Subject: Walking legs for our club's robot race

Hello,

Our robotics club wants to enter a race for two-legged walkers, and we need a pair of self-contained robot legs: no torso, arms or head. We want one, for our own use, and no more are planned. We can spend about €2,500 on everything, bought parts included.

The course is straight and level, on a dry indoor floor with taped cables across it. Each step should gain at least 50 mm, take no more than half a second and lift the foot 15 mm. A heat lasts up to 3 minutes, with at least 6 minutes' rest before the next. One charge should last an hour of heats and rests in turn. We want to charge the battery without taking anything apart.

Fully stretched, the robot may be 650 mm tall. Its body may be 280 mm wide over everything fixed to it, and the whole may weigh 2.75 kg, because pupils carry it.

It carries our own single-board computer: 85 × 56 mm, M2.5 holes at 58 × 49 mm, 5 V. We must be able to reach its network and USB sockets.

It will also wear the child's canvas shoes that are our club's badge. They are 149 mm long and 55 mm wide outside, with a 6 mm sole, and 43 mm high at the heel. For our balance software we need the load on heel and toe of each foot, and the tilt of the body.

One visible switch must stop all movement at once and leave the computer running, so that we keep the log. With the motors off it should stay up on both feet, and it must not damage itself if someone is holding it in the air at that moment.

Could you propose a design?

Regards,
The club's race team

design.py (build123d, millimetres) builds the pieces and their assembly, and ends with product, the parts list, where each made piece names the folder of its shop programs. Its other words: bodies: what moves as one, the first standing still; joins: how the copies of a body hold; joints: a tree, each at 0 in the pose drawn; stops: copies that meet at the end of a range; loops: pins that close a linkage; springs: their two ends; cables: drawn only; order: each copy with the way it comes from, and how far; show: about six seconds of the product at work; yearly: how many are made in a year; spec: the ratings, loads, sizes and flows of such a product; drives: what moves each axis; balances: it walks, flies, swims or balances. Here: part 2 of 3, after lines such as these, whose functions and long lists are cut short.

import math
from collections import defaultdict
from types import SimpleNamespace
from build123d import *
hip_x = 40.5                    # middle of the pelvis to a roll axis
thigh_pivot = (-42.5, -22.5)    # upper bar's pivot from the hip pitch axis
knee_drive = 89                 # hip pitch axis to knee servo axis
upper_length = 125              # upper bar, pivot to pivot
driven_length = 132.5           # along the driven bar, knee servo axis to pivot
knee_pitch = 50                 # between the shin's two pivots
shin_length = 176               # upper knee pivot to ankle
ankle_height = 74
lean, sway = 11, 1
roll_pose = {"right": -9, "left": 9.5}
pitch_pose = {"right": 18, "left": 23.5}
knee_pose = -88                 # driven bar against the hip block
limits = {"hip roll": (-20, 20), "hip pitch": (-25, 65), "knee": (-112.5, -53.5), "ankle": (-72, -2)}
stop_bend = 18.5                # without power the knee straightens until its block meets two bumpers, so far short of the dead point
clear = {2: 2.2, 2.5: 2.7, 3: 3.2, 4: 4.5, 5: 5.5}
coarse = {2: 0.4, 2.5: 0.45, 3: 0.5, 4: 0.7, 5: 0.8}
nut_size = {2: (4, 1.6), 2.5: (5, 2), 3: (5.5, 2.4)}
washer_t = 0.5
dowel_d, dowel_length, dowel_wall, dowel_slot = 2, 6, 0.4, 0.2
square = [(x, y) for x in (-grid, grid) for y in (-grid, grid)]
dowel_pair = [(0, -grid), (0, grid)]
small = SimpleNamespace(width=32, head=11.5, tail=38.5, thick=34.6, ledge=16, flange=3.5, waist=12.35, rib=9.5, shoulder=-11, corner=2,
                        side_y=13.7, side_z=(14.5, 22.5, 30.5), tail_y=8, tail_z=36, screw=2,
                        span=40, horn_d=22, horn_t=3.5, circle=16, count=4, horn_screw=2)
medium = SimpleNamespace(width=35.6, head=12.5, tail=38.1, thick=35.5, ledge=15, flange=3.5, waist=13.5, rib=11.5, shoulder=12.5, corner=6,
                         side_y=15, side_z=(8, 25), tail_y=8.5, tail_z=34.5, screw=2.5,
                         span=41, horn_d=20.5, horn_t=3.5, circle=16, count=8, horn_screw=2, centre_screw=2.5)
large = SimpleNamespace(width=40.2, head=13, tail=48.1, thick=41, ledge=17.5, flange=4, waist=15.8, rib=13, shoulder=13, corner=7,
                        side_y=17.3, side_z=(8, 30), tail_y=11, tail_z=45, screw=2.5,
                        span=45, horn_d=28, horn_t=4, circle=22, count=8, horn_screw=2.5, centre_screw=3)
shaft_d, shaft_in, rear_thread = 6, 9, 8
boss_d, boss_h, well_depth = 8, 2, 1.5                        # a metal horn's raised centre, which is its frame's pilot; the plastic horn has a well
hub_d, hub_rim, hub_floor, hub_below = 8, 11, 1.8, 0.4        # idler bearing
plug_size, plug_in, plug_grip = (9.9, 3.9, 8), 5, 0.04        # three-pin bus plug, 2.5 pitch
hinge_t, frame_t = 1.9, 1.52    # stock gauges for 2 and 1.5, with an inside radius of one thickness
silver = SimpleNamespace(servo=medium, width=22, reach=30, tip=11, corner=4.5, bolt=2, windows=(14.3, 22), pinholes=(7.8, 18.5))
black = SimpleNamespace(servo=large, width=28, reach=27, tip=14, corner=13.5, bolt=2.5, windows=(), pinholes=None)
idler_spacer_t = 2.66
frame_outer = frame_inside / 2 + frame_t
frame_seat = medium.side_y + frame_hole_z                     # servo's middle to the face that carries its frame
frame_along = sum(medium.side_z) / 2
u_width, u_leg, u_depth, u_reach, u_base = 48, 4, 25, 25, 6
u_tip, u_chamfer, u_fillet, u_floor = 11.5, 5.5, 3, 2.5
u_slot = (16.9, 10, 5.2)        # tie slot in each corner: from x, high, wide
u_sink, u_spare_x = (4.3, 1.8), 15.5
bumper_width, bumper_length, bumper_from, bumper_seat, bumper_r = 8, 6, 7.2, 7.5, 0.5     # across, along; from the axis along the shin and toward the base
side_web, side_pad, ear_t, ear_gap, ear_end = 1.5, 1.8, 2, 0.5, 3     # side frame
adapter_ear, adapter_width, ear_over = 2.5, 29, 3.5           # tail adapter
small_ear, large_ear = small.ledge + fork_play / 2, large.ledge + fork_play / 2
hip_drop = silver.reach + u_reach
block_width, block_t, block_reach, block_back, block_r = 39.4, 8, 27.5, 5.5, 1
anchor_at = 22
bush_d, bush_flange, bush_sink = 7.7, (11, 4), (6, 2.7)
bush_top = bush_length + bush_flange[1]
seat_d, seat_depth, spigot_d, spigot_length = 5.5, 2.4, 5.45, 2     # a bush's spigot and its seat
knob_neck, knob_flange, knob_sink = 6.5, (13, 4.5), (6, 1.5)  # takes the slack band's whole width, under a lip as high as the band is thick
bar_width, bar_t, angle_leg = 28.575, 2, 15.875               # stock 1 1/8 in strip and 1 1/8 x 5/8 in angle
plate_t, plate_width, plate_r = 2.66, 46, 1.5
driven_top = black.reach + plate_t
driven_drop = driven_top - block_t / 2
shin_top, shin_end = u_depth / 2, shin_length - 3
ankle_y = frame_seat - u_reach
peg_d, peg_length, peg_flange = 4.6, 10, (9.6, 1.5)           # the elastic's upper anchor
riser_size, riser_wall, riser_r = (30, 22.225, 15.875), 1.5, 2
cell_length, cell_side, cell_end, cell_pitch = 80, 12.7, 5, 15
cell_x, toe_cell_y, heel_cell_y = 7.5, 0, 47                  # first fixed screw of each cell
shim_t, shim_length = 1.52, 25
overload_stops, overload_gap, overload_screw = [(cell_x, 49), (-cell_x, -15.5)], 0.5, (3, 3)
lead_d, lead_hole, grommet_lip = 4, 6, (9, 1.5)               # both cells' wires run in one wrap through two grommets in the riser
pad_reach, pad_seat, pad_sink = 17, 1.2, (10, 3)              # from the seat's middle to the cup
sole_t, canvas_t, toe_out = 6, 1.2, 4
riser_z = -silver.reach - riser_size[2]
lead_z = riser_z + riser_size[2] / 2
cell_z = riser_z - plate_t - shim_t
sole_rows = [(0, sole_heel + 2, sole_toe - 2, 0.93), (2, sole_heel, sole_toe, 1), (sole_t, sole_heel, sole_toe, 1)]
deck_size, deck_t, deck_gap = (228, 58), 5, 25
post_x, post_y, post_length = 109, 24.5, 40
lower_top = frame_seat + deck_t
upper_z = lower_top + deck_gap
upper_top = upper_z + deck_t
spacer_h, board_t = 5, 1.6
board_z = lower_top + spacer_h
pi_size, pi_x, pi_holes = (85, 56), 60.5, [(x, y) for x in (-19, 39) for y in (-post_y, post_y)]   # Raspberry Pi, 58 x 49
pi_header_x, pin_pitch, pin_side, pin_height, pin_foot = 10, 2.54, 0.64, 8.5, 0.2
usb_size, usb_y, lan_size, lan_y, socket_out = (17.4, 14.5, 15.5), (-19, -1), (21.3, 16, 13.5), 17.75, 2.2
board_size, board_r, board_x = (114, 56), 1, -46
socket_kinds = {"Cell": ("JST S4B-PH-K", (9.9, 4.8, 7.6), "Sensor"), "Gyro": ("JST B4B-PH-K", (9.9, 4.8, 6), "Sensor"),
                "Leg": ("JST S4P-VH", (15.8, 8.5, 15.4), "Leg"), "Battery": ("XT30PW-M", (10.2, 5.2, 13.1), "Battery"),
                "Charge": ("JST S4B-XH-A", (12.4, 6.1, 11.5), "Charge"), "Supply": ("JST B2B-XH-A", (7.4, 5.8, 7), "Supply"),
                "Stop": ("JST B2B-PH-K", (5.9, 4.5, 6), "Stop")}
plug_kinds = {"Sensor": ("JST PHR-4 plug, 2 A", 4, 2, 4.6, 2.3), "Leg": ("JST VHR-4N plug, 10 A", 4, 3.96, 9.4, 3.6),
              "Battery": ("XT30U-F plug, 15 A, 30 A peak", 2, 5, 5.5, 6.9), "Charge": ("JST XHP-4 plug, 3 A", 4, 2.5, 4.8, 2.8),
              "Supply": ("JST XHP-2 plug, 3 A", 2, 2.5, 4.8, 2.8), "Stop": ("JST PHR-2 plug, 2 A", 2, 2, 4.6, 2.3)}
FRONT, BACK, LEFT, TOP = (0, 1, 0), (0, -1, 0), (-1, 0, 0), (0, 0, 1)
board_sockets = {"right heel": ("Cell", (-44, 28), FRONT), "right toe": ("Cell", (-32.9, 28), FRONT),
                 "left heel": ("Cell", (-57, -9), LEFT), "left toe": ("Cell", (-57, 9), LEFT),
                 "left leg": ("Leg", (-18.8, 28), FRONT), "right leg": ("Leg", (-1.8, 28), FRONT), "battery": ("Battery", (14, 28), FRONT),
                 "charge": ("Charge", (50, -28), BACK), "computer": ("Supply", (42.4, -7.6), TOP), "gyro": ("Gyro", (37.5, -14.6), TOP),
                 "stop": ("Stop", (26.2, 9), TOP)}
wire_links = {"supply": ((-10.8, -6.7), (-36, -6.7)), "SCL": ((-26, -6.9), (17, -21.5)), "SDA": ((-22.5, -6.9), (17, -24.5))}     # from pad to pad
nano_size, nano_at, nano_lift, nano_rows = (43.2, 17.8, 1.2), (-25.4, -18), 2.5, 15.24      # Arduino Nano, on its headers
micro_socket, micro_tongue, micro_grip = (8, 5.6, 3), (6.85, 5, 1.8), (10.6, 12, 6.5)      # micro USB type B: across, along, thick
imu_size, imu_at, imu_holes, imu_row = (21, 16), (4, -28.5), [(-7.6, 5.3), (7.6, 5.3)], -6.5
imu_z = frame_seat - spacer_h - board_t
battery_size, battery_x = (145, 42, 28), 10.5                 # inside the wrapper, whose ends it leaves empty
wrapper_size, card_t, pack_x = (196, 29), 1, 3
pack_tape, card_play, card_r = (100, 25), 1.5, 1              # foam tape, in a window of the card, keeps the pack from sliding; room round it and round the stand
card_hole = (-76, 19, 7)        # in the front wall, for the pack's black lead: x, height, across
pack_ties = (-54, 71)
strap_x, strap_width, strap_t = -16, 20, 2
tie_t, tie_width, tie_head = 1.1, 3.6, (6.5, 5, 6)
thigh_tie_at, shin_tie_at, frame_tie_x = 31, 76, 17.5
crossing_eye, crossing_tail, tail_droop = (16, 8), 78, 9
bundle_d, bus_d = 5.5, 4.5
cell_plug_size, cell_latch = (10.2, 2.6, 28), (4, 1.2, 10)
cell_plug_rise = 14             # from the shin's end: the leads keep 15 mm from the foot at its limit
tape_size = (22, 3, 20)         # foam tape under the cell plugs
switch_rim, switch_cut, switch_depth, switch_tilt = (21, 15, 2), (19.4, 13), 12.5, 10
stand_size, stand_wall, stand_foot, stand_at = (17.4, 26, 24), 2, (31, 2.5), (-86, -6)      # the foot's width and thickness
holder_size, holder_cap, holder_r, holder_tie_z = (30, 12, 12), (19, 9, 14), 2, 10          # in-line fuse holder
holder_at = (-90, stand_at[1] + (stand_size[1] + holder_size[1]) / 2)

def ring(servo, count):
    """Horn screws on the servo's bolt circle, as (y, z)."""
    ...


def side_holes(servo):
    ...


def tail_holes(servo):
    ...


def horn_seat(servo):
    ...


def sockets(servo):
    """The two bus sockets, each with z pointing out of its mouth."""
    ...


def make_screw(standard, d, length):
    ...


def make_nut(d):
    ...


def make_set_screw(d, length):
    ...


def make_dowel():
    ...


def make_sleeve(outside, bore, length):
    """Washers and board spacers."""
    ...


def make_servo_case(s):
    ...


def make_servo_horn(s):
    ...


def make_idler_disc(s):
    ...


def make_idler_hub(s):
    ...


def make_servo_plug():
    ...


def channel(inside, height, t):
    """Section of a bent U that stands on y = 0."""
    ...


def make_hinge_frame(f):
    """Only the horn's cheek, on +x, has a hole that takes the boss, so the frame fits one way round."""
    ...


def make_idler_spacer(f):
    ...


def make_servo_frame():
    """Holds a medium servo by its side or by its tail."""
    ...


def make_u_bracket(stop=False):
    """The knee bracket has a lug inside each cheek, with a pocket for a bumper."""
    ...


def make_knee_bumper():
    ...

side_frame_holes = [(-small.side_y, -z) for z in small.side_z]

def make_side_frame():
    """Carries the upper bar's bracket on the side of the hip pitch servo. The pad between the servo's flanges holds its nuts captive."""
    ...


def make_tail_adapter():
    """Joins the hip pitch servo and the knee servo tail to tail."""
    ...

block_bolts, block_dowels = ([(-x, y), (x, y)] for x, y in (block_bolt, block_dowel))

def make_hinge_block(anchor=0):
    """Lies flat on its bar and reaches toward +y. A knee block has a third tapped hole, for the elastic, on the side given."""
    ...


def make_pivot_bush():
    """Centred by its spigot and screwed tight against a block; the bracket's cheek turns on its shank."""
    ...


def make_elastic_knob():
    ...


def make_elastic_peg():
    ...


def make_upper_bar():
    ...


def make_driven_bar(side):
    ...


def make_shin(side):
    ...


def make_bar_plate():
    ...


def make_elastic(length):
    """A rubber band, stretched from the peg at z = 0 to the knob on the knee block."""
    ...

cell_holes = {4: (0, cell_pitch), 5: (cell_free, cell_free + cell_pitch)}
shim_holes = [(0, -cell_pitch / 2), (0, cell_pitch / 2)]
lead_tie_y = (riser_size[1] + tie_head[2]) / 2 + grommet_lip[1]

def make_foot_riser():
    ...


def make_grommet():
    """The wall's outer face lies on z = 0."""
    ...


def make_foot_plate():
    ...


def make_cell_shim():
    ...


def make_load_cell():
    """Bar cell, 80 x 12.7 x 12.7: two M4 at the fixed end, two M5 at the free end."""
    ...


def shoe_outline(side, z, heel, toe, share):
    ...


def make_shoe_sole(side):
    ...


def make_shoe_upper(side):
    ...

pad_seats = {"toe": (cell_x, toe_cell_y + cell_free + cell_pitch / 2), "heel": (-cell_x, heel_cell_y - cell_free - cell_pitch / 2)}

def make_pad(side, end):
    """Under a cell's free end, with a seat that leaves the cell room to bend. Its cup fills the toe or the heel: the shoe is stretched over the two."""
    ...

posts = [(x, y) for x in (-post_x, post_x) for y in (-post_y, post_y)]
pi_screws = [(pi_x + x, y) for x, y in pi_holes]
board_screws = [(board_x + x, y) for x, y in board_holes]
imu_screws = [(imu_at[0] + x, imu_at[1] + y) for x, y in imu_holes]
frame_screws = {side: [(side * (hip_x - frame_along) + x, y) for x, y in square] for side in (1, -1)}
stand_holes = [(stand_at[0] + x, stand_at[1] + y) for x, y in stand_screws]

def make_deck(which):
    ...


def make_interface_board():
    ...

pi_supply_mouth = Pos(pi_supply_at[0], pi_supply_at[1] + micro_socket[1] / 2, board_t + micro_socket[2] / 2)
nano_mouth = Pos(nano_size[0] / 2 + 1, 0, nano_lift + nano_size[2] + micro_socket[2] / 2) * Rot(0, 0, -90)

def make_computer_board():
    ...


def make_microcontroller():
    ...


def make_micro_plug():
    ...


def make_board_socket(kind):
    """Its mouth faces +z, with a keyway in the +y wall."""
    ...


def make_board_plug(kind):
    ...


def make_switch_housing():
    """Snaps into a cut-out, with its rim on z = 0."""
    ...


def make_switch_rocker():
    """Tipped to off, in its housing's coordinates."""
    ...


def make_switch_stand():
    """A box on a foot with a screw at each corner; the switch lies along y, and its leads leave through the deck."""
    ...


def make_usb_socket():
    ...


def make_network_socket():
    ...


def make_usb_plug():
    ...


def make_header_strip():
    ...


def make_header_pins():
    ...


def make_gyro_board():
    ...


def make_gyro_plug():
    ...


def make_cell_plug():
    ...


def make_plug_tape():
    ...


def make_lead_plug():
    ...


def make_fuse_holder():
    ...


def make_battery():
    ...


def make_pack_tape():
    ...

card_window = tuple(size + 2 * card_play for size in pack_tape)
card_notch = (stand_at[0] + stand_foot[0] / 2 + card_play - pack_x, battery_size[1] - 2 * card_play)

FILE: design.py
def make_pack_wrapper():
    with BuildPart() as wrapper:
        extrude(Plane.YZ * channel(battery_size[1], wrapper_size[1], card_t), amount=wrapper_size[0] / 2, both=True)
        with BuildSketch():
            with Locations((battery_x - pack_x, 0)):
                RectangleRounded(*card_window, card_r)
            with Locations((card_notch[0], 0)):
                RectangleRounded(wrapper_size[0], card_notch[1], card_r, align=(Align.MAX, Align.CENTER))
        extrude(amount=card_t, mode=Mode.SUBTRACT)
        with BuildSketch(Plane.XZ):
            with Locations((card_hole[0] - pack_x, card_hole[1])):
                Circle(card_hole[2] / 2)
        extrude(amount=-battery_size[1], mode=Mode.SUBTRACT)
    return wrapper.part


def make_band(path, t, width, head=None):
    """A strap drawn round the corners of path; a cable tie has its head at a given point on it."""
    with BuildPart() as band:
        with BuildSketch():
            inside = Polygon(*path, align=None)
            offset(amount=t)
            if head is not None:
                x, y, turn = head
                with Locations(Pos(x, y) * Rot(0, 0, turn)):
                    lock = Rectangle(*tie_head[:2], align=(Align.CENTER, Align.MIN), mode=Mode.PRIVATE)
            add(inside, mode=Mode.SUBTRACT)
        extrude(amount=width / 2, both=True)
        if head is not None:
            extrude(lock, amount=tie_head[2] / 2, both=True)
    return band.part


deck_edge, pack_edge, pack_top = deck_size[1] / 2, battery_size[1] / 2 + card_t, upper_top + wrapper_size[1]
strap_slant = [(-39, -12), (-31, -medium.width / 2)]
bar_edge, shin_back, over_bundles = bar_width / 2, -u_reach - angle_leg, u_base - u_reach + bundle_d + 1.5


def both_ways(half):
    """A path that is the same on both sides, from its right half."""
    return half + [(-x, y) for x, y in reversed(half)]


def make_pack_tie():
    return make_band(both_ways([(deck_edge, upper_z), (deck_edge, upper_top), (pack_edge, pack_top)]), tie_t, tie_width, (-pack_edge + 3, pack_top, 0))


def make_holder_tie():
    """Holds the fuse holder against the switch's stand, above its leads"""
    stand = [(stand_at[0] + way * stand_size[0] / 2, stand_at[1] - stand_size[1] / 2) for way in (-1, 1)]
    holder = [(holder_at[0] + i * holder_size[0] / 2, holder_at[1] + j * holder_size[1] / 2) for i, j in ((1, -1), (1, 1), (-1, 1), (-1, -1))]
    run = Vector(holder[0]) - Vector(stand[1])
    head = Vector(stand[1]) + run / 2
    return make_band(stand + holder, tie_t, tie_width, (head.X, head.Y, 180 + math.degrees(math.atan2(run.Y, run.X))))


def make_strap():
    """Round the whole pelvis. It takes in the left roll servo's leads at the front and the left leg's bundles at the back; on top it stands up as a carrying loop."""
    front = [(26, -medium.width / 2), (34, -11), (36, 0), (35, 10), (deck_edge, frame_seat)]
    back = [(-37.5, 34), (-42, 14), (-42, -2), *strap_slant]
    return make_band(front + both_ways([(deck_edge, upper_top), (pack_edge, pack_top), (18, 92), (12, 97), (4, 99)]) + back, strap_t, strap_width)


def make_crossing_tie():
    """Ties the left leg's bundles to the strap behind the hips; its tail is left long."""
    edge = strap_width / 2
    inner, outer, far = (strap_t - crossing_eye[1]) / 2, (strap_t + crossing_eye[1]) / 2, edge + crossing_eye[0]
    path = [(-edge, 0), (edge, 0), (edge + 1, inner), (far - 2, inner), (far, strap_t / 2), (far - 2, outer), (edge + 1, outer), (edge, strap_t), (-edge, strap_t)]
    with BuildPart() as tie:
        add(make_band(path, tie_t, tie_width, (edge + bundle_d, outer, 0)))
        with Locations(Pos(edge + bundle_d, outer + tie_head[1] / 2) * Rot(0, 0, -tail_droop)):
            Box(crossing_tail, tie_t, tie_width / 2, align=(Align.MAX, Align.CENTER, Align.CENTER))
    return tie.part


def make_thigh_tie():
    return make_band(both_ways([(10, -block_t / 2 - bundle_d - 2.5), (bar_edge, block_t / 2), (bar_edge, block_t / 2 + bar_t)]), tie_t, tie_width, (-bar_edge, 4, 90))


frame_lead = (driven_top - bus_d / 2, -(black.width + bus_d) / 2)      # where the right ankle's lead crosses the driven bar, behind the bar plate


def make_frame_tie():
    """Round the knee frame's base and the bar plate, beside the bar: it keeps the right ankle's lead down, away from the band"""
    half, top, r, cut = black.width / 2, black.reach - hinge_t, bus_d / 2, bus_d / 4
    rear = frame_lead[1] - r
    path = [(top, half), (top, rear + cut), (top + cut, rear), (driven_top - cut, rear), (driven_top, rear + cut), (driven_top, half)]
    return make_band(path, tie_t, tie_width, ((top + driven_top) / 2, half, 0))


def make_lead_tie():
    """Drawn tight round both cells' wires; it bears on the grommet when their lead is pulled."""
    r = lead_d / 2 / math.cos(math.pi / 8)
    return make_band([(r * math.cos(math.tau * (k + 0.5) / 8), r * math.sin(math.tau * (k + 0.5) / 8)) for k in range(8)], tie_t, tie_width, (0, lead_d / 2, 0))


def make_knee_tie():
    over = [(u_slot[0], -u_reach), (u_slot[0], u_base - u_reach), (8, over_bundles)]
    return make_band([(bar_edge - bar_t, shin_back), (bar_edge, shin_back), *both_ways(over)], tie_t, tie_width, (bar_edge - 1, shin_back, 180))


def make_shin_tie():
    over = [(bar_edge, -u_reach), (bar_edge - 2, over_bundles)]
    return make_band([(bar_edge - bar_t, shin_back), (bar_edge, shin_back), *both_ways(over), (-bar_edge, -u_reach - bar_t)], tie_t, tie_width, (bar_edge - 1, shin_back, 180))


# ================================================================ the linkage, in the pose
def swung(y, z):
    """How far the direction (y, z) is swung forward from straight down."""
    return math.degrees(math.atan2(y, -z))


def linkage(knee):
    """For an angle of the driven bar: the upper bar's frame, the upper knee pivot and the shin's angle."""
    lower = (Pos(0, 0, -knee_drive) * Rot(knee, 0, 0) * Pos(0, driven_drop, -driven_length)).position
    diagonal = lower - Vector(0, *thigh_pivot)
    spread = math.acos((upper_length ** 2 + diagonal.length ** 2 - knee_pitch ** 2) / (2 * upper_length * diagonal.length))
    frame = Pos(0, *thigh_pivot) * Rot(swung(diagonal.Y, diagonal.Z) - math.degrees(spread), 0, 0)
    upper = (frame * Pos(0, 0, -upper_length)).position
    return frame, upper, swung(*tuple(lower - upper)[1:])


upper_frame, upper_knee, shin_turn = linkage(knee_pose)
knee_bend = shin_turn - swung(*tuple(upper_knee - Vector(0, *thigh_pivot))[1:])
ankle_pose = {name: lean - pitch - shin_turn for name, pitch in pitch_pose.items()}     # soles level fore and aft


def leg_links(base, name):
    """Each link's frame: x along its axis (y for the roll link), -z along the link."""
    roll = base * Pos(sides[name] * hip_x, 0, 0) * Rot(0, roll_pose[name], 0)
    hip = roll * Pos(0, 0, -hip_drop) * Rot(pitch_pose[name], 0, 0)
    shin = hip * Pos(upper_knee) * Rot(shin_turn, 0, 0)
    return {"roll link": roll, "hip block": hip, "driven bar": hip * Pos(0, 0, -knee_drive) * Rot(knee_pose, 0, 0), "upper bar": hip * upper_frame,
            "shin": shin, "foot": shin * Pos(0, ankle_y, -shin_length) * Rot(ankle_pose[name], 0, 0)}


def in_shoe(side):
    return Pos(0, 0, -ankle_height) * Rot(0, 0, -side * toe_out)


sides = {"right": 1, "left": -1}
attitude = Rot(0, sway, 0) * Rot(-lean, 0, 0)
lowest = min((leg_links(attitude, name)["foot"] * in_shoe(side) * shoe_outline(side, *sole_rows[0])).bounding_box().min.Z for name, side in sides.items())
pelvis = Pos(0, 0, -lowest) * attitude
links = {"pelvis": pelvis, **{f"{name} {link}": frame for name in sides for link, frame in leg_links(pelvis, name).items()}}

# ================================================================ where each copy stands, in the order of assembly
places, bodies, joins, order, springs, motors = defaultdict(list), {link: [] for link in (*links, "stop rocker")}, [], [], [], {}
knee_stops = {}
X, Y, Z = Vector(1, 0, 0), Vector(0, 1, 0), Vector(0, 0, 1)
pan, cap, button = "Pan screw", "Cap screw", "Button screw"
standards = {pan: "ISO7045", cap: "ISO4762", button: "ISO7380"}
screw_sizes = {}


def point(frame, *at):
    return (frame * Pos(*at)).position


def heading(frame, way):
    return point(frame, way) - frame.position


def facing(frame, at, way):
    return frame * Location(Plane(at, x_dir=Y if abs(way.X) > 0.5 else X, z_dir=way))


def place(piece, body, spot):
    places[piece].append(spot)
    bodies[body].append(f"{piece}-{len(places[piece])}")
    return bodies[body][-1]


def step(steps, copies, frame, way, travel=60):
    steps.append({"put": list(copies), "from": heading(frame, way), "travel": travel})


def put(steps, piece, body, spot, way=Z, travel=60):
    """One copy, which comes from the given way in its own frame."""
    copy = place(piece, body, spot)
    step(steps, [copy], spot, way, travel)
    return copy


def put_group(steps, name, inner, frame, way, travel=80):
    steps.append({"group": name, "steps": inner})
    step(steps, ["@" + name], frame, way, travel)


def put_on_horn(steps, name, inner, frame):
    """A group with a hinge frame slides over its servo, and is then pushed onto the horn's boss."""
    steps.append({"group": name, "steps": inner})
    steps.append({"put": ["@" + name], "path": [heading(frame, X) * (boss_h + idler_spacer_t) / 2, heading(frame, Z) * -40]})


def put_row(steps, piece, body, frame, points, way, travel):
    copies = [place(piece, body, facing(frame, at, way)) for at in points]
    step(steps, copies, frame, way, travel)
    return copies


def screws(steps, kind, d, length, body, frame, points, way):
    """Screws whose heads bear at the points and face the given way. Every step shakes them, so all have a locking patch on the thread."""
    piece = f"{kind} M{d}x{length}, thread lock"
    screw_sizes[piece] = (standards[kind], d, length)
    return put_row(steps, piece, body, frame, points, way, length + 3)


def nuts(steps, d, body, frame, points, way, travel=8):
    return put_row(steps, f"Nut M{d}", body, frame, points, way, travel)


def bolts(steps, d, length, body, frame, points, way, grip):
    screws(steps, pan, d, length, body, frame, points, way)
    nuts(steps, d, body, frame, [Vector(at) - way * grip for at in points], -way, length - grip + 2)


def dowels(steps, body, frame, points, way, holder):
    """Pressed into the holder until one end lies at the point; the other stands out the given way."""
    pins = put_row(steps, "Spring pin", body, frame, points, way, dowel_length + 2)
    pressed_on(pins, holder)
    return pins


def pressed_on(pins, copy):
    joins.extend([pin, copy, "press"] for pin in pins)
    return copy


def level(points, z):
    return [(x, y, z) for x, y in points]


def both_sides(steps, d, length, body, frame, x, points):
    for way in (1, -1):
        screws(steps, pan, d, length, body, frame, [(way * x, y, z) for y, z in points], X * way)


def tie_on(steps, piece, body, spot, *held):
    copy = place(piece, body, spot)
    steps.append({"put": [copy], "in_place": "tied"})
    joins.extend([copy, other, "tie"] for other in held)
    return copy


def servo(steps, joint, size, body, spot, moved, horn_spot, way):
    """A servo, with its idler if it has one. It comes from the given way in the case's frame."""
    s = servo_sizes[size]
    motors[joint] = [place(f"{size} servo case", body, spot), place(f"{size} servo horn", moved, horn_spot)]
    step(steps, motors[joint], spot, way)
    if s is not small:
        step(steps, [place(f"{size} idler hub", body, spot), place(f"{size} idler disc", moved, horn_spot)], spot, -X, 10)
        screws(steps, button, 3, 8, body, spot, [(-horn_seat(s) - hub_floor, 0, 0)], -X)
    if "roll" not in joint:  # the roll servos' plugs wait for the boards' nuts
        plug_up(steps, joint, s, body)


def plug_up(steps, joint, s, body):
    for socket in sockets(s)[:1 if "ankle" in joint or "pitch" in joint else 2]:  # the bus's two branches end there
        joins.append([put(steps, "Servo plug", body, servo_spots[joint] * socket, Z, 15), motors[joint][0], "press"])


def on_horn(steps, f, body, spot, way=Y):
    """Screws a hinge frame to its horn and, through the spacer, to its idler."""
    s = f.servo
    x = s.span / 2 + hinge_t
    screws(steps, cap, s.centre_screw, 8, body, spot, [(s.span / 2 + boss_h, 0, 0)], X)
    screws(steps, cap, s.horn_screw, 5, body, spot, [(x, y, z) for y, z in ring(s, s.count)], X)
    step(steps, [place("Idler spacer" if f is silver else "Knee idler spacer", body, facing(spot, (-s.span / 2, 0, 0), -X))], spot, way, 30)
    screws(steps, cap, s.horn_screw, 8, body, spot, [(-x - idler_spacer_t, y, z) for y, z in ring(s, 4)], -X)


def bushes(steps, body, spot, ways=(1, -1)):
    for way in ways:
        put(steps, "Pivot bush", body, facing(spot, (way * (block_width / 2 - spigot_length), 0, 0), X * way), Z, 10)
        screws(steps, pan, 3, 16, body, spot, [(way * (block_width / 2 + bush_top - bush_sink[1]), 0, 0)], X * way)


def bracket_bolts(steps, length, body, spot, under):
    bolts(steps, 2, length, body, spot, level(square, u_floor - u_reach), Z, u_floor + under)


def block_on_bar(steps, piece, body, spot, bar):
    pins = dowels(steps, body, spot, level(block_dowels, -block_t / 2 - bar_t), Z, bar)
    block = pressed_on(pins, put(steps, piece, body, spot, Z, 20))
    bolts(steps, 3, 16, body, spot, level(block_bolts, block_t / 2), Z, block_t + bar_t)
    return block


servo_sizes = {"Small": small, "Medium": medium, "Large": large}
along_link = Rot(-90, 0, 0)     # lays a flat piece's y down the link, with its z toward the link's +y
servo_spots = {}


def build_hip_carrier():
    """The lower deck with the two roll servos under it."""
    steps = order
    deck = put(steps, "Lower deck", "pelvis", pelvis * Pos(0, 0, frame_seat))
    for side in sides.values():
        put(steps, "Servo frame", "pelvis", pelvis * Pos(side * (hip_x - frame_along), 0, frame_seat) * Rot(180, 0, 90))
        put_row(steps, "Washer M2.5", "pelvis", pelvis, level(frame_screws[side], lower_top), Z, 5)
        bolts(steps, 2.5, 10, "pelvis", pelvis, level(frame_screws[side], lower_top + washer_t), Z, washer_t + deck_t + frame_t)
    ends = {side: pelvis * Location(Plane((0, 0, 0), x_dir=Y, z_dir=X * side)) for side in sides.values()}
    pair = []
    for spot in ends.values():
        put(pair, "Servo frame", "pelvis", spot)
    bolts(pair, 2.5, 6, "pelvis", ends[1], level(square, frame_t), Z, 2 * frame_t)
    for name, side in sides.items():
        spot = servo_spots[f"{name} hip roll"] = pelvis * Location(Plane((side * hip_x, 0, 0), x_dir=-Y, z_dir=X * side))
        servo(steps, f"{name} hip roll", "Medium", "pelvis", spot, f"{name} roll link", links[f"{name} roll link"] * Rot(0, 0, -90), Z)
        both_sides(steps, 2.5, 5, "pelvis", spot, frame_outer, [(-side * medium.side_y, -z) for z in medium.side_z])
    put_group(steps, "tail frames", pair, pelvis, -Z, 40)
    for name in sides:
        both_sides(steps, 2.5, 5, "pelvis", servo_spots[f"{name} hip roll"], frame_outer, tail_holes(medium))
    return deck


board_top = pelvis * Pos(board_x, 0, board_z + board_t)
nano_spot = board_top * Pos(*nano_at)
switch_spot = pelvis * Pos(*stand_at, upper_top + stand_size[2]) * Rot(0, 0, 90)


def socket_spot(name):
    """The mouth of a socket on the interface board, with z pointing out of it."""
    kind, (x, y), way = board_sockets[name]
    _, thick, depth = socket_kinds[kind][1]
    if way == TOP:
        return board_top * Pos(x, y, depth)
    return board_top * Location(Plane((x, y, thick / 2), x_dir=Z.cross(Vector(way)), z_dir=way))


def build_boards():
    steps = order
    for piece, x, points in (("Computer", pi_x, pi_screws), ("Interface board", board_x, board_screws)):
        if piece == "Interface board":  # the gyro's screws lie under this board
            screws(steps, pan, 2.5, 16, "pelvis", pelvis, level(imu_screws, lower_top), Z)
            put_row(steps, "Board spacer", "pelvis", pelvis, level(imu_screws, frame_seat), -Z, 15)
            gyro = put(steps, "Gyro board", "pelvis", pelvis * Pos(*imu_at, imu_z), -Z, 30)
            nuts(steps, 2.5, "pelvis", pelvis, level(imu_screws, imu_z), -Z)
            plug = pelvis * Pos(imu_at[0] - 2 * pin_pitch, imu_at[1] + imu_row, imu_z + board_t + pin_pitch)
            joins.append([put(steps, "Gyro plug", "pelvis", plug, Z, 20), gyro, "press"])
        put_row(steps, "Board spacer", "pelvis", pelvis, level(points, lower_top), Z, 10)
        spot = pelvis * Pos(x, 0, board_z)
        if piece == "Computer":
            parts = [place(piece, "pelvis", spot)]
            edge, header = spot * Pos(-pi_size[0] / 2 - socket_out, 0, board_t), spot * Pos(pi_header_x, -post_y, board_t)
            usb = [place("USB socket", "pelvis", edge * Pos(0, y, 0)) for y in usb_y]
            parts += [*usb, place("Network socket", "pelvis", edge * Pos(0, lan_y, 0)),
                      place("Header pins", "pelvis", header), place("Header strip", "pelvis", header * Pos(0, 0, pin_foot))]
            joins.extend([part, parts[0], "solder"] for part in parts[1:-1])
            joins.append([parts[-1], parts[-2], "press"])
            computer_board, supply = parts[0], spot * pi_supply_mouth
            step(steps, parts, pelvis, Z, 30)
        else:
            fitted = []
            board = put(fitted, piece, "pelvis", spot)
            mouths = {name: place(f"{kind} socket", "pelvis", socket_spot(name)) for name, (kind, _, _) in board_sockets.items()}
            nano = place("Microcontroller", "pelvis", nano_spot)
            step(fitted, [*mouths.values(), nano], pelvis, Z, 20)
            joins.extend([part, board, "solder"] for part in (*mouths.values(), nano))
            put_group(steps, "interface", fitted, pelvis, Z, 30)
        bolts(steps, 2.5, 16, "pelvis", pelvis, level(points, board_z + board_t), Z, board_t + spacer_h + deck_t)
    joins.append([put(steps, "USB plug", "pelvis", edge * Pos(0, usb_y[0], 12), -X, 15), usb[0], "press"])
    for spot, host in ((supply, computer_board), (nano_spot * nano_mouth, nano)):
        joins.append([put(steps, "Micro USB plug", "pelvis", spot, Y, micro_tongue[1] + 1), host, "press"])
    for name, (kind, _, _) in board_sockets.items():
        joins.append([put(steps, f"{socket_kinds[kind][2]} lead plug", "pelvis", socket_spot(name), Z, 12), mouths[name], "press"])
    for name in sides:
        plug_up(steps, f"{name} hip roll", medium, "pelvis")


def build_top(lower_deck):
    steps, top = order, []
    deck = put(top, "Upper deck", "pelvis", pelvis * Pos(0, 0, upper_z))
    stand = put(top, "Switch stand", "pelvis", pelvis * Pos(*stand_at, upper_top))
    screws(top, pan, 2.5, 12, "pelvis", pelvis, level(stand_holes, upper_top + stand_foot[1]), Z)
    put_row(top, "Washer M2.5", "pelvis", pelvis, level(stand_holes, upper_z), -Z, 8)
    nuts(top, 2.5, "pelvis", pelvis, level(stand_holes, upper_z - washer_t), -Z)
    switched_on = Pos(0, 0, switch_rim[2] / 2) * Rot(0, 2 * switch_tilt, 0) * Pos(0, 0, -switch_rim[2] / 2)
    switch = [place("Stop switch", "pelvis", switch_spot), place("Stop switch rocker", "stop rocker", switch_spot * switched_on)]
    step(top, switch, pelvis, Z, 30)
    joins.append([switch[0], stand, "snap"])
    put_row(top, "Post screw, thread lock", "pelvis", pelvis, level(posts, upper_top), Z, post_length + 3)
    nuts(top, 3, "pelvis", pelvis, level(posts, upper_z), -Z, 38)
    nuts(top, 3, "pelvis", pelvis, level(posts, lower_top + nut_size[3][1]), -Z, 15)
    put_group(steps, "upper deck", top, pelvis, Z, 40)
    nuts(steps, 3, "pelvis", pelvis, level(posts, frame_seat), -Z)
    wrapper = put(steps, "Pack wrapper", "pelvis", pelvis * Pos(pack_x, 0, upper_top))
    tape = put(steps, "Pack tape", "pelvis", pelvis * Pos(battery_x, 0, upper_top))
    battery = put(steps, "Battery", "pelvis", pelvis * Pos(battery_x, 0, upper_top + card_t))
    joins.extend([tape, other, "glue"] for other in (deck, battery))
    holder = put(steps, "Fuse holder", "pelvis", pelvis * Pos(*holder_at, upper_top), Z, 40)
    tie_on(steps, "Holder tie", "pelvis", pelvis * Pos(0, 0, upper_top + holder_tie_z), stand, holder)
    for x, side in zip(pack_ties, (-1, 1)):
        tie_on(steps, "Pack tie", "pelvis", pelvis * Location(Plane((x, 0, 0), x_dir=Y * side, z_dir=X * side)), deck, wrapper, battery)
    strap = tie_on(steps, "Strap", "pelvis", pelvis * Location(Plane.YZ.offset(strap_x)), deck, lower_deck)
    high, low = (Vector(strap_x, y, z) for y, z in strap_slant)
    tie_on(steps, "Crossing tie", "pelvis", pelvis * Location(Plane((high + low) / 2, x_dir=X, z_dir=low - high)), strap)


def build_hip_block(steps, name):
    side, body = sides[name], f"{name} hip block"
    hip = links[body]
    side_frame = put(steps, "Side frame", body, hip)
    bracket = hip * Pos(0, *thigh_pivot) * Rot(90, 0, 0)
    pins = dowels(steps, body, bracket, level(dowel_pair, -u_reach - side_web - side_pad), Z, side_frame)
    pressed_on(pins, put(steps, "U-bracket", body, bracket))
    nuts(steps, 2, body, bracket, level(square, -u_reach - side_web), -Z)
    screws(steps, pan, 2, 6, body, bracket, level(square, u_floor - u_reach), Z)
    inward = Rot(0, 0, 90 + 90 * side)
    pitch = servo_spots[f"{name} hip pitch"] = hip * inward
    fork = links[f"{name} roll link"] * Pos(0, 0, -hip_drop) * Rot(180, 0, 0)
    servo(steps, f"{name} hip pitch", "Small", body, pitch, f"{name} roll link", fork * inward, -Y * side)
    both_sides(steps, 2, 5, body, hip, small_ear + ear_t, side_frame_holes)
    put(steps, "Tail adapter", body, hip, -Z, 20)
    both_sides(steps, 2, 5, body, hip, small_ear + ear_t, tail_holes(small))
    knee = servo_spots[f"{name} knee"] = hip * Pos(0, 0, -knee_drive) * Rot(180, 0, 0)
    servo(steps, f"{name} knee", "Large", body, knee, f"{name} driven bar", links[f"{name} driven bar"] * Rot(90, 0, 0), Z)
    both_sides(steps, 2.5, 6, body, knee, large_ear + adapter_ear, tail_holes(large))
    peg = facing(knee, (side * large.ledge, large.side_y, -large.side_z[0]), X * side)
    put(steps, "Elastic peg", body, peg, Z, 15)
    screws(steps, pan, 2.5, 16, body, peg, [(0, 0, peg_length + peg_flange[1])], Z)

    body, link = f"{name} roll link", []
    frame = links[body] * Rot(0, 0, -90)
    put(link, "U-bracket", body, fork)
    put(link, "Hinge frame", body, frame)
    bracket_bolts(link, 8, body, fork, hinge_t)
    put_group(steps, body, link, fork, -Z, 40)
    screws(steps, pan, 2, 5, body, fork, [(-side * (u_width / 2 - u_sink[1]), y, z) for y, z in ring(small, 4)], -X * side)
    bushes(steps, f"{name} hip block", hip, [side])
    return peg

def build_bars(steps, name):
    side, body, bar = sides[name], f"{name} driven bar", []
    low = links[body]
    frame = low * Rot(90, 0, 0)
    pins = dowels(bar, body, frame, level(dowel_pair, hinge_t - black.reach), -Z, put(bar, "Knee frame", body, frame))
    put(bar, "Bar plate", body, low * Pos(0, black.reach, 0) * along_link)
    angle = pressed_on(pins, put(bar, f"{name.title()} driven bar", body, low * Pos(0, driven_top, 0) * along_link))
    bolts(bar, 2.5, 10, body, frame, level(square, hinge_t - black.reach), Z, hinge_t + plate_t + bar_t)
    block_on_bar(bar, "Hinge block", body, low * Pos(0, driven_drop, -driven_length) * Rot(90, 0, 0), angle)
    put_on_horn(steps, body, bar, frame)
    on_horn(steps, black, body, frame)

    body, bar = f"{name} upper bar", []
    up = links[body]
    strip = put(bar, "Upper bar", body, up * Pos(0, block_t / 2, 0) * along_link)
    block_on_bar(bar, "Hinge block", body, up * along_link * Rot(0, 180, 0), strip)
    knee_stops[name] = [block_on_bar(bar, f"{name.title()} knee block", body, up * Pos(0, 0, -upper_length) * Rot(90, 0, 0), strip)]
    knob = up * Pos(0, 0, anchor_at - upper_length)
    spot = facing(knob, (side * block_width / 2, 0, 0), X * side)
    put(bar, "Elastic knob", body, spot, Z, 10)
    screws(bar, pan, 3, 16, body, spot, [(0, 0, knob_neck + knob_flange[1] - knob_sink[1])], Z)
    put_group(steps, body, bar, up, -Z, 40)
    bushes(steps, body, up)
    return strip, knob


def build_shin(steps, name):
    body, parts = f"{name} shin", []
    shin = links[body]
    angle = put(parts, f"{name.title()} shin", body, shin * Pos(0, -u_reach, 0) * Rot(0, 0, 180) * along_link)
    for piece, at in (("U-bracket", knee_pitch), ("Knee bracket", 0)):
        bracket = shin * Pos(0, 0, -at) * along_link
        pins = dowels(parts, body, bracket, level(dowel_pair, -u_reach - bar_t), Z, angle)
        fork = pressed_on(pins, put(parts, piece, body, bracket))
        bracket_bolts(parts, 8, body, bracket, bar_t)
    pads = [place("Knee bumper", body, bracket * Location(Plane.YZ.offset(x))) for x in (u_width / 2 - u_leg - bumper_width, u_leg - u_width / 2)]
    step(parts, pads, bracket, Z, 20)
    joins.extend([pad, fork, "glue"] for pad in pads)
    knee_stops[name].append(pads[0])
    frame = shin * Pos(0, -u_reach, frame_along - shin_length) * along_link
    put(parts, "Servo frame", body, frame)
    bolts(parts, 2.5, 6, body, frame, level(square, -bar_t), -Z, bar_t + frame_t)
    ankle = servo_spots[f"{name} ankle"] = shin * Pos(0, ankle_y, -shin_length) * Rot(180, 0, 0)
    servo(parts, f"{name} ankle", "Medium", body, ankle, f"{name} foot", links[f"{name} foot"], -Y)
    both_sides(parts, 2.5, 5, body, ankle, frame_outer, [(medium.side_y, -z) for z in medium.side_z])
    put_group(steps, body, parts, shin, -Y, 60)
    bushes(steps, f"{name} upper bar", links[f"{name} upper bar"] * Pos(0, 0, -upper_length))
    bushes(steps, f"{name} driven bar", links[f"{name} driven bar"] * Pos(0, driven_drop, -driven_length))
    return angle


def build_foot(steps, name):
    side, body, parts = sides[name], f"{name} foot", []
    foot = links[body]
    put(parts, "Foot plate", body, foot * Pos(0, 0, riser_z - plate_t))
    cells = (foot * Pos(cell_x, toe_cell_y, cell_z), foot * Pos(-cell_x, heel_cell_y, cell_z) * Rot(0, 0, 180))
    for cell in cells:
        put(parts, "Cell shim", body, cell * Pos(0, cell_pitch / 2, 0), -Z, 10)
        put(parts, "Load cell", body, cell, -Z, 20)
        screws(parts, button, 4, 12, body, cell, [(0, y, shim_t + plate_t) for y in cell_holes[4]], Z)
    insole = foot * Pos(0, 0, sole_t - ankle_height)
    for end, seat in pad_seats.items():
        put(parts, f"{name.title()} {end} pad", body, insole, Y if end == "toe" else -Y, 40)
        screws(parts, button, 5, 10, body, insole * Pos(*seat), level(shim_holes, pad_sink[1]), -Z)
    put(parts, "Foot riser", body, foot * Pos(0, 0, lead_z))
    parts.append({"put": [place("Grommet", body, facing(foot, (0, way * riser_size[1] / 2, lead_z), Y * way)) for way in (-1, 1)], "in_place": "threaded"})
    put(parts, "Hinge frame", body, foot)
    screws(parts, pan, 2, 20, body, foot, level(square, hinge_t - silver.reach), Z)
    put_row(parts, "Overload screw, thread lock", body, foot, level(overload_stops, cell_z + overload_gap + overload_screw[1]), Z, 6)
    tie_on(parts, "Lead tie", body, foot * Location(Plane.XZ.offset(-lead_tie_y)) * Pos(0, lead_z))
    put_on_horn(steps, body, parts, foot)
    on_horn(steps, silver, body, foot)
    shoe = [place(f"{name.title()} shoe {part}", body, foot * in_shoe(side)) for part in ("sole", "upper")]
    steps.append({"put": shoe, "in_place": "opened"})  # pulled over the toe cup, then over the heel cup


def build_leg(name):
    side, steps = sides[name], []
    peg = build_hip_block(steps, name)
    strip, knob = build_bars(steps, name)
    angle = build_shin(steps, name)
    build_foot(steps, name)
    x = side * (block_width + knob_neck) / 2
    start, end = point(peg, 0, 0, abs(x) - large.ledge), point(knob, x, 0, 0)
    band = place("Elastic", f"{name} hip block", Location(Plane(start, x_dir=heading(knob, X), z_dir=end - start)))
    steps.append({"put": [band], "in_place": "opened"})  # stretched and hooked over peg and knob
    springs.append({"copy": band, "from": [f"{name} hip block", start], "to": [f"{name} upper bar", end]})
    roll = links[f"{name} roll link"] * Rot(0, 0, -90)
    put_on_horn(order, f"{name} leg", steps, roll)
    on_horn(order, silver, f"{name} roll link", roll, Y * side)
    return strip, angle, (end - start).length


def build_harness(name, strip, angle):
    side, shin = sides[name], links[f"{name} shin"]
    outward = Rot(0, 90 - 90 * side, 0)
    tie_on(order, "Thigh tie", f"{name} upper bar", links[f"{name} upper bar"] * Pos(0, 0, -thigh_tie_at), strip)
    if name == "right":
        tie_on(order, "Frame tie", "right driven bar", links["right driven bar"] * Location(Plane.YZ.offset(frame_tie_x)), "Knee frame-1", "Bar plate-1")
    tie_on(order, "Knee tie", f"{name} shin", shin * outward, angle)
    tie_on(order, "Shin tie", f"{name} shin", shin * Pos(0, 0, -shin_tie_at) * outward, angle)
    tape = put(order, "Plug tape", f"{name} shin", shin * Pos(side * sum(cell_plug_x) / 2, -u_reach - bar_t, cell_plug_at[1]), -Y, 30)
    joins.append([tape, angle, "glue"])
    for x, turn in zip(cell_plug_x, (0, 180)):  # the toe's pair has its pins below, the heel's above, so they can't be swapped
        joins.append([put(order, "Cell plug", f"{name} shin", shin * Pos(side * x, *cell_plug_at) * Rot(0, turn, 0), -Y, 30), tape, "glue"])


cell_plug_x = (-8.3, 3)
cell_plug_at = (-u_reach - bar_t - tape_size[1] - cell_plug_size[1] / 2, cell_plug_size[2] / 2 + cell_plug_rise - shin_end)
lead_plug = pelvis * Pos(28, -66, -87) * Rot(0, 25, 0)

lower_deck = build_hip_carrier()
build_boards()
legs = {name: build_leg(name) for name in sides}
build_top(lower_deck)
for name, (strip, angle, elastic_length) in legs.items():
    build_harness(name, strip, angle)
put(order, "Charge plug", "pelvis", lead_plug, -Y, 30)


def copies(piece, shape):
    return [spot * shape for spot in places[piece]]


def screw_copies(piece):
    return copies(piece, make_screw(*screw_sizes[piece]))


if __name__ == "__main__":
    assembly = Compound(children=[
        *copies("Lower deck", make_deck("lower")),  # Lower deck
        *copies("Upper deck", make_deck("upper")),  # Upper deck
        *copies("Pack wrapper", make_pack_wrapper()),  # Pack wrapper
        *copies("Battery", make_battery()),  # Battery
        *copies("Pack tape", make_pack_tape()),  # Pack tape
        *copies("Pack tie", make_pack_tie()),  # Pack tie
        *copies("Holder tie", make_holder_tie()),  # Holder tie
        *copies("Strap", make_strap()),  # Strap
        *copies("Interface board", make_interface_board()),  # Interface board
        *copies("Microcontroller", make_microcontroller()),  # Microcontroller
        *copies("Micro USB plug", make_micro_plug()),  # Micro USB plug
        *copies("Cell socket", make_board_socket("Cell")),  # Cell socket
        *copies("Gyro socket", make_board_socket("Gyro")),  # Gyro socket
        *copies("Leg socket", make_board_socket("Leg")),  # Leg socket
        *copies("Battery socket", make_board_socket("Battery")),  # Battery socket
        *copies("Charge socket", make_board_socket("Charge")),  # Charge socket
        *copies("Supply socket", make_board_socket("Supply")),  # Supply socket
        *copies("Stop socket", make_board_socket("Stop")),  # Stop socket
        *copies("Sensor lead plug", make_board_plug("Sensor")),  # Sensor lead plug
        *copies("Leg lead plug", make_board_plug("Leg")),  # Leg lead plug
        *copies("Battery lead plug", make_board_plug("Battery")),  # Battery lead plug
        *copies("Charge lead plug", make_board_plug("Charge")),  # Charge lead plug
        *copies("Supply lead plug", make_board_plug("Supply")),  # Supply lead plug
        *copies("Stop lead plug", make_board_plug("Stop")),  # Stop lead plug
        *copies("Switch stand", make_switch_stand()),  # Switch stand
        *copies("Stop switch", make_switch_housing()),  # Stop switch
        *copies("Stop switch rocker", make_switch_rocker()),  # Stop switch rocker
        *copies("Computer", make_computer_board()),  # Computer
        *copies("USB socket", make_usb_socket()),  # USB socket
        *copies("Network socket", make_network_socket()),  # Network socket
        *copies("Header strip", make_header_strip()),  # Header strip
        *copies("Header pins", make_header_pins()),  # Header pins
        *copies("USB plug", make_usb_plug()),  # USB plug
        *copies("Gyro board", make_gyro_board()),  # Gyro board
        *copies("Gyro plug", make_gyro_plug()),  # Gyro plug
        *copies("Charge plug", make_lead_plug()),  # Charge plug
        *copies("Fuse holder", make_fuse_holder()),  # Fuse holder
        *copies("Board spacer", make_sleeve(5, clear[2.5], spacer_h)),  # Board spacer
        *copies("Small servo case", make_servo_case(small)),  # Small servo case
        *copies("Small servo horn", make_servo_horn(small)),  # Small servo horn
        *copies("Medium servo case", make_servo_case(medium)),  # Medium servo case
        *copies("Medium servo horn", make_servo_horn(medium)),  # Medium servo horn
        *copies("Medium idler hub", make_idler_hub(medium)),  # Medium idler hub
        *copies("Medium idler disc", make_idler_disc(medium)),  # Medium idler disc
        *copies("Large servo case", make_servo_case(large)),  # Large servo case
        *copies("Large servo horn", make_servo_horn(large)),  # Large servo horn
        *copies("Large idler hub", make_idler_hub(large)),  # Large idler hub
        *copies("Large idler disc", make_idler_disc(large)),  # Large idler disc
        *copies("Servo plug", make_servo_plug()),  # Servo plug
        *copies("Idler spacer", make_idler_spacer(silver)),  # Idler spacer
        *copies("Knee idler spacer", make_idler_spacer(black)),  # Knee idler spacer
        *copies("Servo frame", make_servo_frame()),  # Servo frame
        *copies("Hinge frame", make_hinge_frame(silver)),  # Hinge frame
        *copies("Knee frame", make_hinge_frame(black)),  # Knee frame
        *copies("U-bracket", make_u_bracket()),  # U-bracket
        *copies("Knee bracket", make_u_bracket(stop=True)),  # Knee bracket
        *copies("Knee bumper", make_knee_bumper()),  # Knee bumper
        *copies("Side frame", make_side_frame()),  # Side frame
        *copies("Tail adapter", make_tail_adapter()),  # Tail adapter
        *copies("Hinge block", make_hinge_block()),  # Hinge block
        *copies("Right knee block", make_hinge_block(anchor=1)),  # Right knee block
        *copies("Left knee block", make_hinge_block(anchor=-1)),  # Left knee block
        *copies("Elastic knob", make_elastic_knob()),  # Elastic knob
        *copies("Pivot bush", make_pivot_bush()),  # Pivot bush
        *copies("Upper bar", make_upper_bar()),  # Upper bar
        *copies("Bar plate", make_bar_plate()),  # Bar plate
        *copies("Right driven bar", make_driven_bar(1)),  # Right driven bar
        *copies("Left driven bar", make_driven_bar(-1)),  # Left driven bar
        *copies("Right shin", make_shin(1)),  # Right shin
        *copies("Left shin", make_shin(-1)),  # Left shin
        *copies("Elastic peg", make_elastic_peg()),  # Elastic peg
        *copies("Elastic", make_elastic(elastic_length)),  # Elastic
        *copies("Crossing tie", make_crossing_tie()),  # Crossing tie
        *copies("Thigh tie", make_thigh_tie()),  # Thigh tie
        *copies("Frame tie", make_frame_tie()),  # Frame tie
        *copies("Knee tie", make_knee_tie()),  # Knee tie
        *copies("Shin tie", make_shin_tie()),  # Shin tie
        *copies("Cell plug", make_cell_plug()),  # Cell plug
        *copies("Plug tape", make_plug_tape()),  # Plug tape
        *copies("Grommet", make_grommet()),  # Grommet
        *copies("Lead tie", make_lead_tie()),  # Lead tie
        *copies("Foot riser", make_foot_riser()),  # Foot riser
        *copies("Foot plate", make_foot_plate()),  # Foot plate
        *copies("Cell shim", make_cell_shim()),  # Cell shim
        *copies("Load cell", make_load_cell()),  # Load cell
        *copies("Right toe pad", make_pad(1, "toe")),  # Right toe pad
        *copies("Right heel pad", make_pad(1, "heel")),  # Right heel pad
        *copies("Left toe pad", make_pad(-1, "toe")),  # Left toe pad
        *copies("Left heel pad", make_pad(-1, "heel")),  # Left heel pad
        *copies("Right shoe sole", make_shoe_sole(1)),  # Right shoe sole
        *copies("Right shoe upper", make_shoe_upper(1)),  # Right shoe upper
        *copies("Left shoe sole", make_shoe_sole(-1)),  # Left shoe sole
        *copies("Left shoe upper", make_shoe_upper(-1)),  # Left shoe upper
        *screw_copies("Pan screw M2x5, thread lock"),  # Pan screw M2x5, thread lock
        *screw_copies("Pan screw M2x6, thread lock"),  # Pan screw M2x6, thread lock
        *screw_copies("Pan screw M2x8, thread lock"),  # Pan screw M2x8, thread lock
        *screw_copies("Pan screw M2x20, thread lock"),  # Pan screw M2x20, thread lock
        *screw_copies("Pan screw M2.5x5, thread lock"),  # Pan screw M2.5x5, thread lock
        *screw_copies("Pan screw M2.5x6, thread lock"),  # Pan screw M2.5x6, thread lock
        *screw_copies("Pan screw M2.5x10, thread lock"),  # Pan screw M2.5x10, thread lock
        *screw_copies("Pan screw M2.5x12, thread lock"),  # Pan screw M2.5x12, thread lock
        *screw_copies("Pan screw M2.5x16, thread lock"),  # Pan screw M2.5x16, thread lock
        *screw_copies("Pan screw M3x16, thread lock"),  # Pan screw M3x16, thread lock
        *copies("Post screw, thread lock", make_screw("ISO7045", 3, post_length)),  # Post screw, thread lock
        *screw_copies("Cap screw M2x5, thread lock"),  # Cap screw M2x5, thread lock
        *screw_copies("Cap screw M2x8, thread lock"),  # Cap screw M2x8, thread lock
        *screw_copies("Cap screw M2.5x5, thread lock"),  # Cap screw M2.5x5, thread lock
        *screw_copies("Cap screw M2.5x8, thread lock"),  # Cap screw M2.5x8, thread lock
        *screw_copies("Cap screw M3x8, thread lock"),  # Cap screw M3x8, thread lock
        *screw_copies("Button screw M3x8, thread lock"),  # Button screw M3x8, thread lock
        *screw_copies("Button screw M4x12, thread lock"),  # Button screw M4x12, thread lock
        *screw_copies("Button screw M5x10, thread lock"),  # Button screw M5x10, thread lock
        *copies("Overload screw, thread lock", make_set_screw(*overload_screw)),  # Overload screw, thread lock
        *copies("Spring pin", make_dowel()),  # Spring pin
        *copies("Nut M2", make_nut(2)),  # Nut M2
        *copies("Nut M2.5", make_nut(2.5)),  # Nut M2.5
        *copies("Nut M3", make_nut(3)),  # Nut M3
        *copies("Washer M2.5", make_sleeve(6, clear[2.5], washer_t)),  # Washer M2.5
    ])


# ================================================================ product
def made(material, finish):
    return {"material": material, "finish": finish}


def bought(name, finish, material, grams, **more):
    return {"bought": name, "finish": finish, "material": material, "grams": grams, **more}


def tapped(d, start, end):
    return {"male": False, "d": d, "pitch": coarse[d], "from": start, "to": end}


def servo_pieces(size, name, grams, idler=None):
    s = servo_sizes[size]
    rear = block_width / 2 - seat_depth if s is small else horn_seat(s)
    case = [tapped(s.screw, (way * s.ledge, y, z), (way * (s.ledge - s.flange), y, z)) for way in (-1, 1) for y, z in side_holes(s) + tail_holes(s)]
    case.append(tapped(3, (-rear, 0, 0), (rear_thread - horn_seat(s), 0, 0)))
    horn, disc = ([tapped(s.horn_screw, (way * s.span / 2, y, z), (way * (s.span / 2 - s.horn_t), y, z)) for y, z in ring(s, count)] for way, count in ((1, s.count), (-1, 4)))
    if s is small:
        return {"Small servo case": bought(name, "black plastic", "PA6-GF30", grams - 2, threads=case),
                "Small servo horn": bought(name, "black plastic", "PA6-GF30", 2, threads=horn)}
    horn.append(tapped(s.centre_screw, (s.span / 2 + boss_h, 0, 0), (s.span / 2 - rear_thread, 0, 0)))
    return {f"{size} servo case": bought(name, "black plastic", "PA6-GF30", grams - 6, threads=case),
            f"{size} servo horn": bought(name, "aluminium", "aluminium", 6, threads=horn),
            f"{size} idler hub": bought(idler, "steel", "steel", 1.5),
            f"{size} idler disc": bought(idler, "aluminium", "aluminium", 3, threads=disc)}


def connector_finish(kind):
    return "yellow plastic" if kind == "Battery" else "white plastic"


rocker_switch = "rectangular rocker switch 21 x 15, cut-out 19.2 x 13, 1-pole, 6 A"
computer, grey, milky = "Raspberry Pi 3 B single-board computer, 5 V", "#b4bcb8 plastic", "#d5dde2 plastic"
cable_tie = bought("cable tie 3.6 x 200, nylon, 180 N", "black plastic", "PA6", 0.6, flexible=True)
made_pieces = {
    "Lower deck": made("MDF", "#7a5a40 MDF"), "Upper deck": made("MDF", "#7a5a40 MDF"), "Pack wrapper": made("card", "white"),
    "Interface board": made("FR4", "blue"),
    "Servo frame": made("aluminium 5052-H32", "aluminium"), "Hinge frame": made("aluminium 5052-H32", "aluminium"),
    "Knee frame": made("aluminium 5052-H32", "#1e1e20 anodise"), "Bar plate": made("aluminium 5052-H32", "aluminium"),
    "Idler spacer": made("aluminium 5052-H32", "aluminium"), "Knee idler spacer": made("aluminium 5052-H32", "aluminium"),
    "Elastic peg": made("aluminium 6061-T6", "aluminium"), "Knee bumper": made("rubber NBR", "#b4bcb8 rubber"),
    **{piece: made("PA12", grey) for piece in ("U-bracket", "Knee bracket", "Side frame", "Tail adapter", "Switch stand",
                                                "Right toe pad", "Right heel pad", "Left toe pad", "Left heel pad")},
    **{piece: made("acetal (POM)", milky) for piece in ("Hinge block", "Right knee block", "Left knee block")},
    **{piece: made("acetal (POM)", "#f0ead8 plastic") for piece in ("Pivot bush", "Elastic knob")},
    **{piece: made("aluminium 6063-T6", "aluminium") for piece in ("Upper bar", "Right driven bar", "Left driven bar", "Right shin", "Left shin")},
    **{piece: made("mild steel S235", "zinc steel") for piece in ("Foot riser", "Foot plate", "Cell shim")},
}
bought_pieces = {
    **servo_pieces("Small", "Dynamixel AX-12A bus servo with potentiometer, 254:1, 12 V, 1.5 N m", 55),
    **servo_pieces("Medium", "Dynamixel MX-28T bus servo with magnetic encoder, 193:1, 12 V, 2.5 N m", 72, "HN07-I101 idler with ball bearing"),
    **servo_pieces("Large", "Dynamixel MX-64T bus servo with magnetic encoder, 200:1, 12 V, 6 N m", 130, "HN05-I101 idler with ball bearing"),
    "Servo plug": bought("servo bus plug, three pins at 2.5 mm, keyed, 3 A", "white plastic", "PA6", 0.3),
    "Battery": bought("lithium polymer battery 3S 11.1 V 4 Ah with protection and balancing board and thermistor", "white plastic", "PVC", 340),
    "Computer": bought(computer, "#2f7a48 plastic", "FR4", 26), "USB socket": bought(computer, "nickel", "steel", 4),
    "Network socket": bought(computer, "nickel", "steel", 5), "Header strip": bought(computer, "black plastic", "PA6", 1),
    "Header pins": bought(computer, "nickel", "brass", 1),
    "USB plug": bought("USB type A plug on its lead", "grey plastic", "PVC", 4),
    "Micro USB plug": bought("micro USB type B plug on its lead", "grey plastic", "PVC", 1.5),
    "Microcontroller": bought("Arduino Nano Every module, 5 V", "#1f6f86 plastic", "FR4", 5),
    **{f"{kind} socket": bought(f"{name} board socket, keyed", connector_finish(kind), "PA6", round(math.prod(size) / 1000, 1))
       for kind, (name, size, _) in socket_kinds.items()},
    **{f"{kind} lead plug": bought(f"{name}, keyed", connector_finish(kind), "PA6", round(poles * pitch * (inside + outside) / 150, 1))
       for kind, (name, poles, pitch, inside, outside) in plug_kinds.items()},
    "Stop switch": bought(rocker_switch, "black plastic", "PA6", 2.8), "Stop switch rocker": bought(rocker_switch, "red plastic", "PA6", 0.9),
    "Gyro board": bought("MPU-6050 six-axis inertial module, 5 V", "#6f93b0 plastic", "FR4", 2),
    "Gyro plug": bought("four-pin socket housing, 2.54 mm", "black plastic", "PA6", 0.6),
    "Cell plug": bought("four-pin plug and socket, 2.54 mm, keyed and latching", "black plastic", "PA6", 1.2),
    "Plug tape": bought("double-sided foam tape 22 x 20 x 3", "light grey plastic", "foam", 0.3),
    "Charge plug": bought("two-pole charge plug, 5 A", "white plastic", "PA6", 3),
    "Fuse holder": bought("in-line holder with a 15 A mini blade fuse under its cap", "black plastic", "PVC", 8),
    "Load cell": bought("bar load cell 5 kg, 80 x 12.7 x 12.7", "aluminium", "aluminium", 27,
                        threads=[tapped(d, (0, y, 0), (0, y, -cell_side)) for d, ys in cell_holes.items() for y in ys]),
    **{f"{name.title()} shoe {part}": bought(f"child's canvas shoe, {name}", finish, material, grams)
       for name in sides for part, finish, material, grams in (("sole", "#e6dcb8 rubber", "rubber", 38), ("upper", "#f2eee2 fabric", "fabric", 12))},
    "Elastic": bought("rubber band 70 x 6 x 2.5, 40 Shore A", "#e2d3a8 rubber", "rubber NR", 2),
    "Strap": bought("hook-and-loop strap 20 x 400", "black fabric", "fabric", 6),
    "Pack tie": bought("cable tie 3.6 x 300, nylon, 180 N", "black plastic", "PA6", 0.9, flexible=True),
    "Pack tape": bought("double-sided foam tape 100 x 25 x 1", "light grey plastic", "foam", 0.4),
    **{piece: cable_tie for piece in ("Holder tie", "Crossing tie", "Thigh tie", "Frame tie", "Knee tie", "Shin tie")},
    "Lead tie": bought("cable tie 3.6 x 100, nylon, 180 N", "black plastic", "PA6", 0.2),
    "Post screw, thread lock": bought(f"pan head machine screw M3 x {post_length}, threaded to the head", "zinc steel", "steel", 2,
                                      threads=[{"male": True, "d": 3, "pitch": coarse[3], "from": (0, 0, 0), "to": (0, 0, -post_length)}]),
    "Board spacer": bought("round spacer M2.5 x 5, bore 2.7, outside 5, nylon", "white plastic", "PA6", 0.1),
    **{piece: {"bought": f"{standard} M{d}x{length}", "finish": "zinc steel"} for piece, (standard, d, length) in screw_sizes.items()},
    **{f"Nut M{d}": {"bought": f"ISO4032 M{d}"} for d in nut_size},
    "Washer M2.5": {"bought": "ISO7089 M2.5"},
    "Spring pin": bought(f"slotted spring pin ISO 8752 {dowel_d} x {dowel_length}", "oiled spring steel", "spring steel", 0.09, flexible=True),
    "Grommet": bought("rubber grommet for a 6 mm hole, 6 x 4, 1.5 mm panel", "black rubber", "rubber", 0.23, flexible=True),
    "Overload screw, thread lock": {"bought": "ISO4026 M{}x{}".format(*overload_screw)},
}


def hinge(name, joint, on, moves, axis=X, **more):
    frame = links[f"{name} {moves}"]
    return {"name": f"{name} {joint}", "type": "hinge", "on": on if on == "pelvis" else f"{name} {on}", "moves": f"{name} {moves}",
            "at": frame.position, "axis": heading(frame, axis), **more}


def travel(joint, posed):
    return [round(limit - posed, 1) for limit in limits[joint]]


joints = [joint for name in sides for joint in (
    hinge(name, "hip roll", "pelvis", "roll link", axis=Y, range=travel("hip roll", roll_pose[name])),
    hinge(name, "hip pitch", "roll link", "hip block", range=travel("hip pitch", pitch_pose[name])),
    hinge(name, "knee", "hip block", "driven bar", range=travel("knee", knee_pose)),
    hinge(name, "thigh pivot", "hip block", "upper bar"),
    hinge(name, "upper knee pivot", "upper bar", "shin"),
    hinge(name, "ankle", "shin", "foot", range=travel("ankle", ankle_pose[name])))]
joints.append({"name": "stop switch", "type": "hinge", "on": "pelvis", "moves": "stop rocker", "at": point(switch_spot, 0, 0, switch_rim[2] / 2),
               "axis": heading(switch_spot, Y), "range": [-2 * switch_tilt, 0], "holds_by": ["Stop switch rocker-1", "Stop switch-1"]})
stops = [{"joint": f"{name} upper knee pivot", "at": round(stop_bend - knee_bend, 1), "between": knee_stops[name]} for name in sides]
loops = [{"between": [f"{name} driven bar", f"{name} shin"], "at": point(links[f"{name} shin"], 0, 0, -knee_pitch), "axis": heading(links[f"{name} shin"], X)} for name in sides]
# Lasting torque (a fifth of stall, as the servos' maker gives it), stall torque in N m and idle speed in degrees a second, on the pack's 11.1 V.
# In a step the hip pitch stays within its lasting torque. The standing hip roll holds 0.9 N m and the knee 1.6, and 1.7 lift a leg against
# its band: up to twice the lasting torque, two fifths of stall, which is why the guard keeps the robot to its duty.
ratings = {"hip roll": (0.46, 2.3, 300), "hip pitch": (0.28, 1.4, 327), "knee": (1.1, 5.5, 348), "ankle": (0.46, 2.3, 300)}
drives = [{"joint": f"{name} {joint}", "by": motors[f"{name} {joint}"], "rated": rated, "peak": peak, "speed": speed, "brake": False}
          for name in sides for joint, (rated, peak, speed) in ratings.items()]


def on(link, *points):
    """Points of a cable that go with a link."""
    return [(link, point(links[link], *at), None) for at in points]


def leaves(link, at, way):
    """A cable's end, and the way in which it leaves there."""
    return [(link, point(links[link], *at), heading(links[link], way))]


def at_servo(link, joint, size, k):
    socket = servo_spots[joint] * sockets(servo_sizes[size])[k]
    return [(link, point(socket, 0, 0, plug_size[2] - plug_in), heading(socket, Z))]


def at_board(name, aside=0):
    """The back of the plug in a socket of the interface board."""
    spot, plug = socket_spot(name), socket_kinds[board_sockets[name][0]][2]
    return [("pelvis", point(spot, aside, 0, plug_kinds[plug][4]), heading(spot, Z))]


def at_pad(link, end):
    return [("pelvis", point(board_top, *wire_links[link][end], 0), heading(pelvis, Z))]


def at_micro_plug(mouth):
    return [("pelvis", point(mouth, 0, micro_grip[1], 0), heading(mouth, Y))]


def at_battery(y, height):
    return leaves("pelvis", (battery_x - battery_size[0] / 2, y, upper_top + height), -X)


def at_holder(way):
    return leaves("pelvis", (holder_at[0] + way * holder_size[0] / 2, holder_at[1], upper_top + holder_size[2] / 2), X * way)


def cable(d, finish, *runs):
    route = [stop for run in runs for stop in run]
    legs = [(b[1] - a[1]).normalized() for a, b in zip(route, route[1:])]
    ways = [route[0][2], *[(a + b).normalized() for a, b in zip(legs, legs[1:])], -route[-1][2]]
    return {"d": d, "finish": finish, "through": [[link, at, way] for (link, at, _), way in zip(route, ways)]}


wrap = "black plastic"
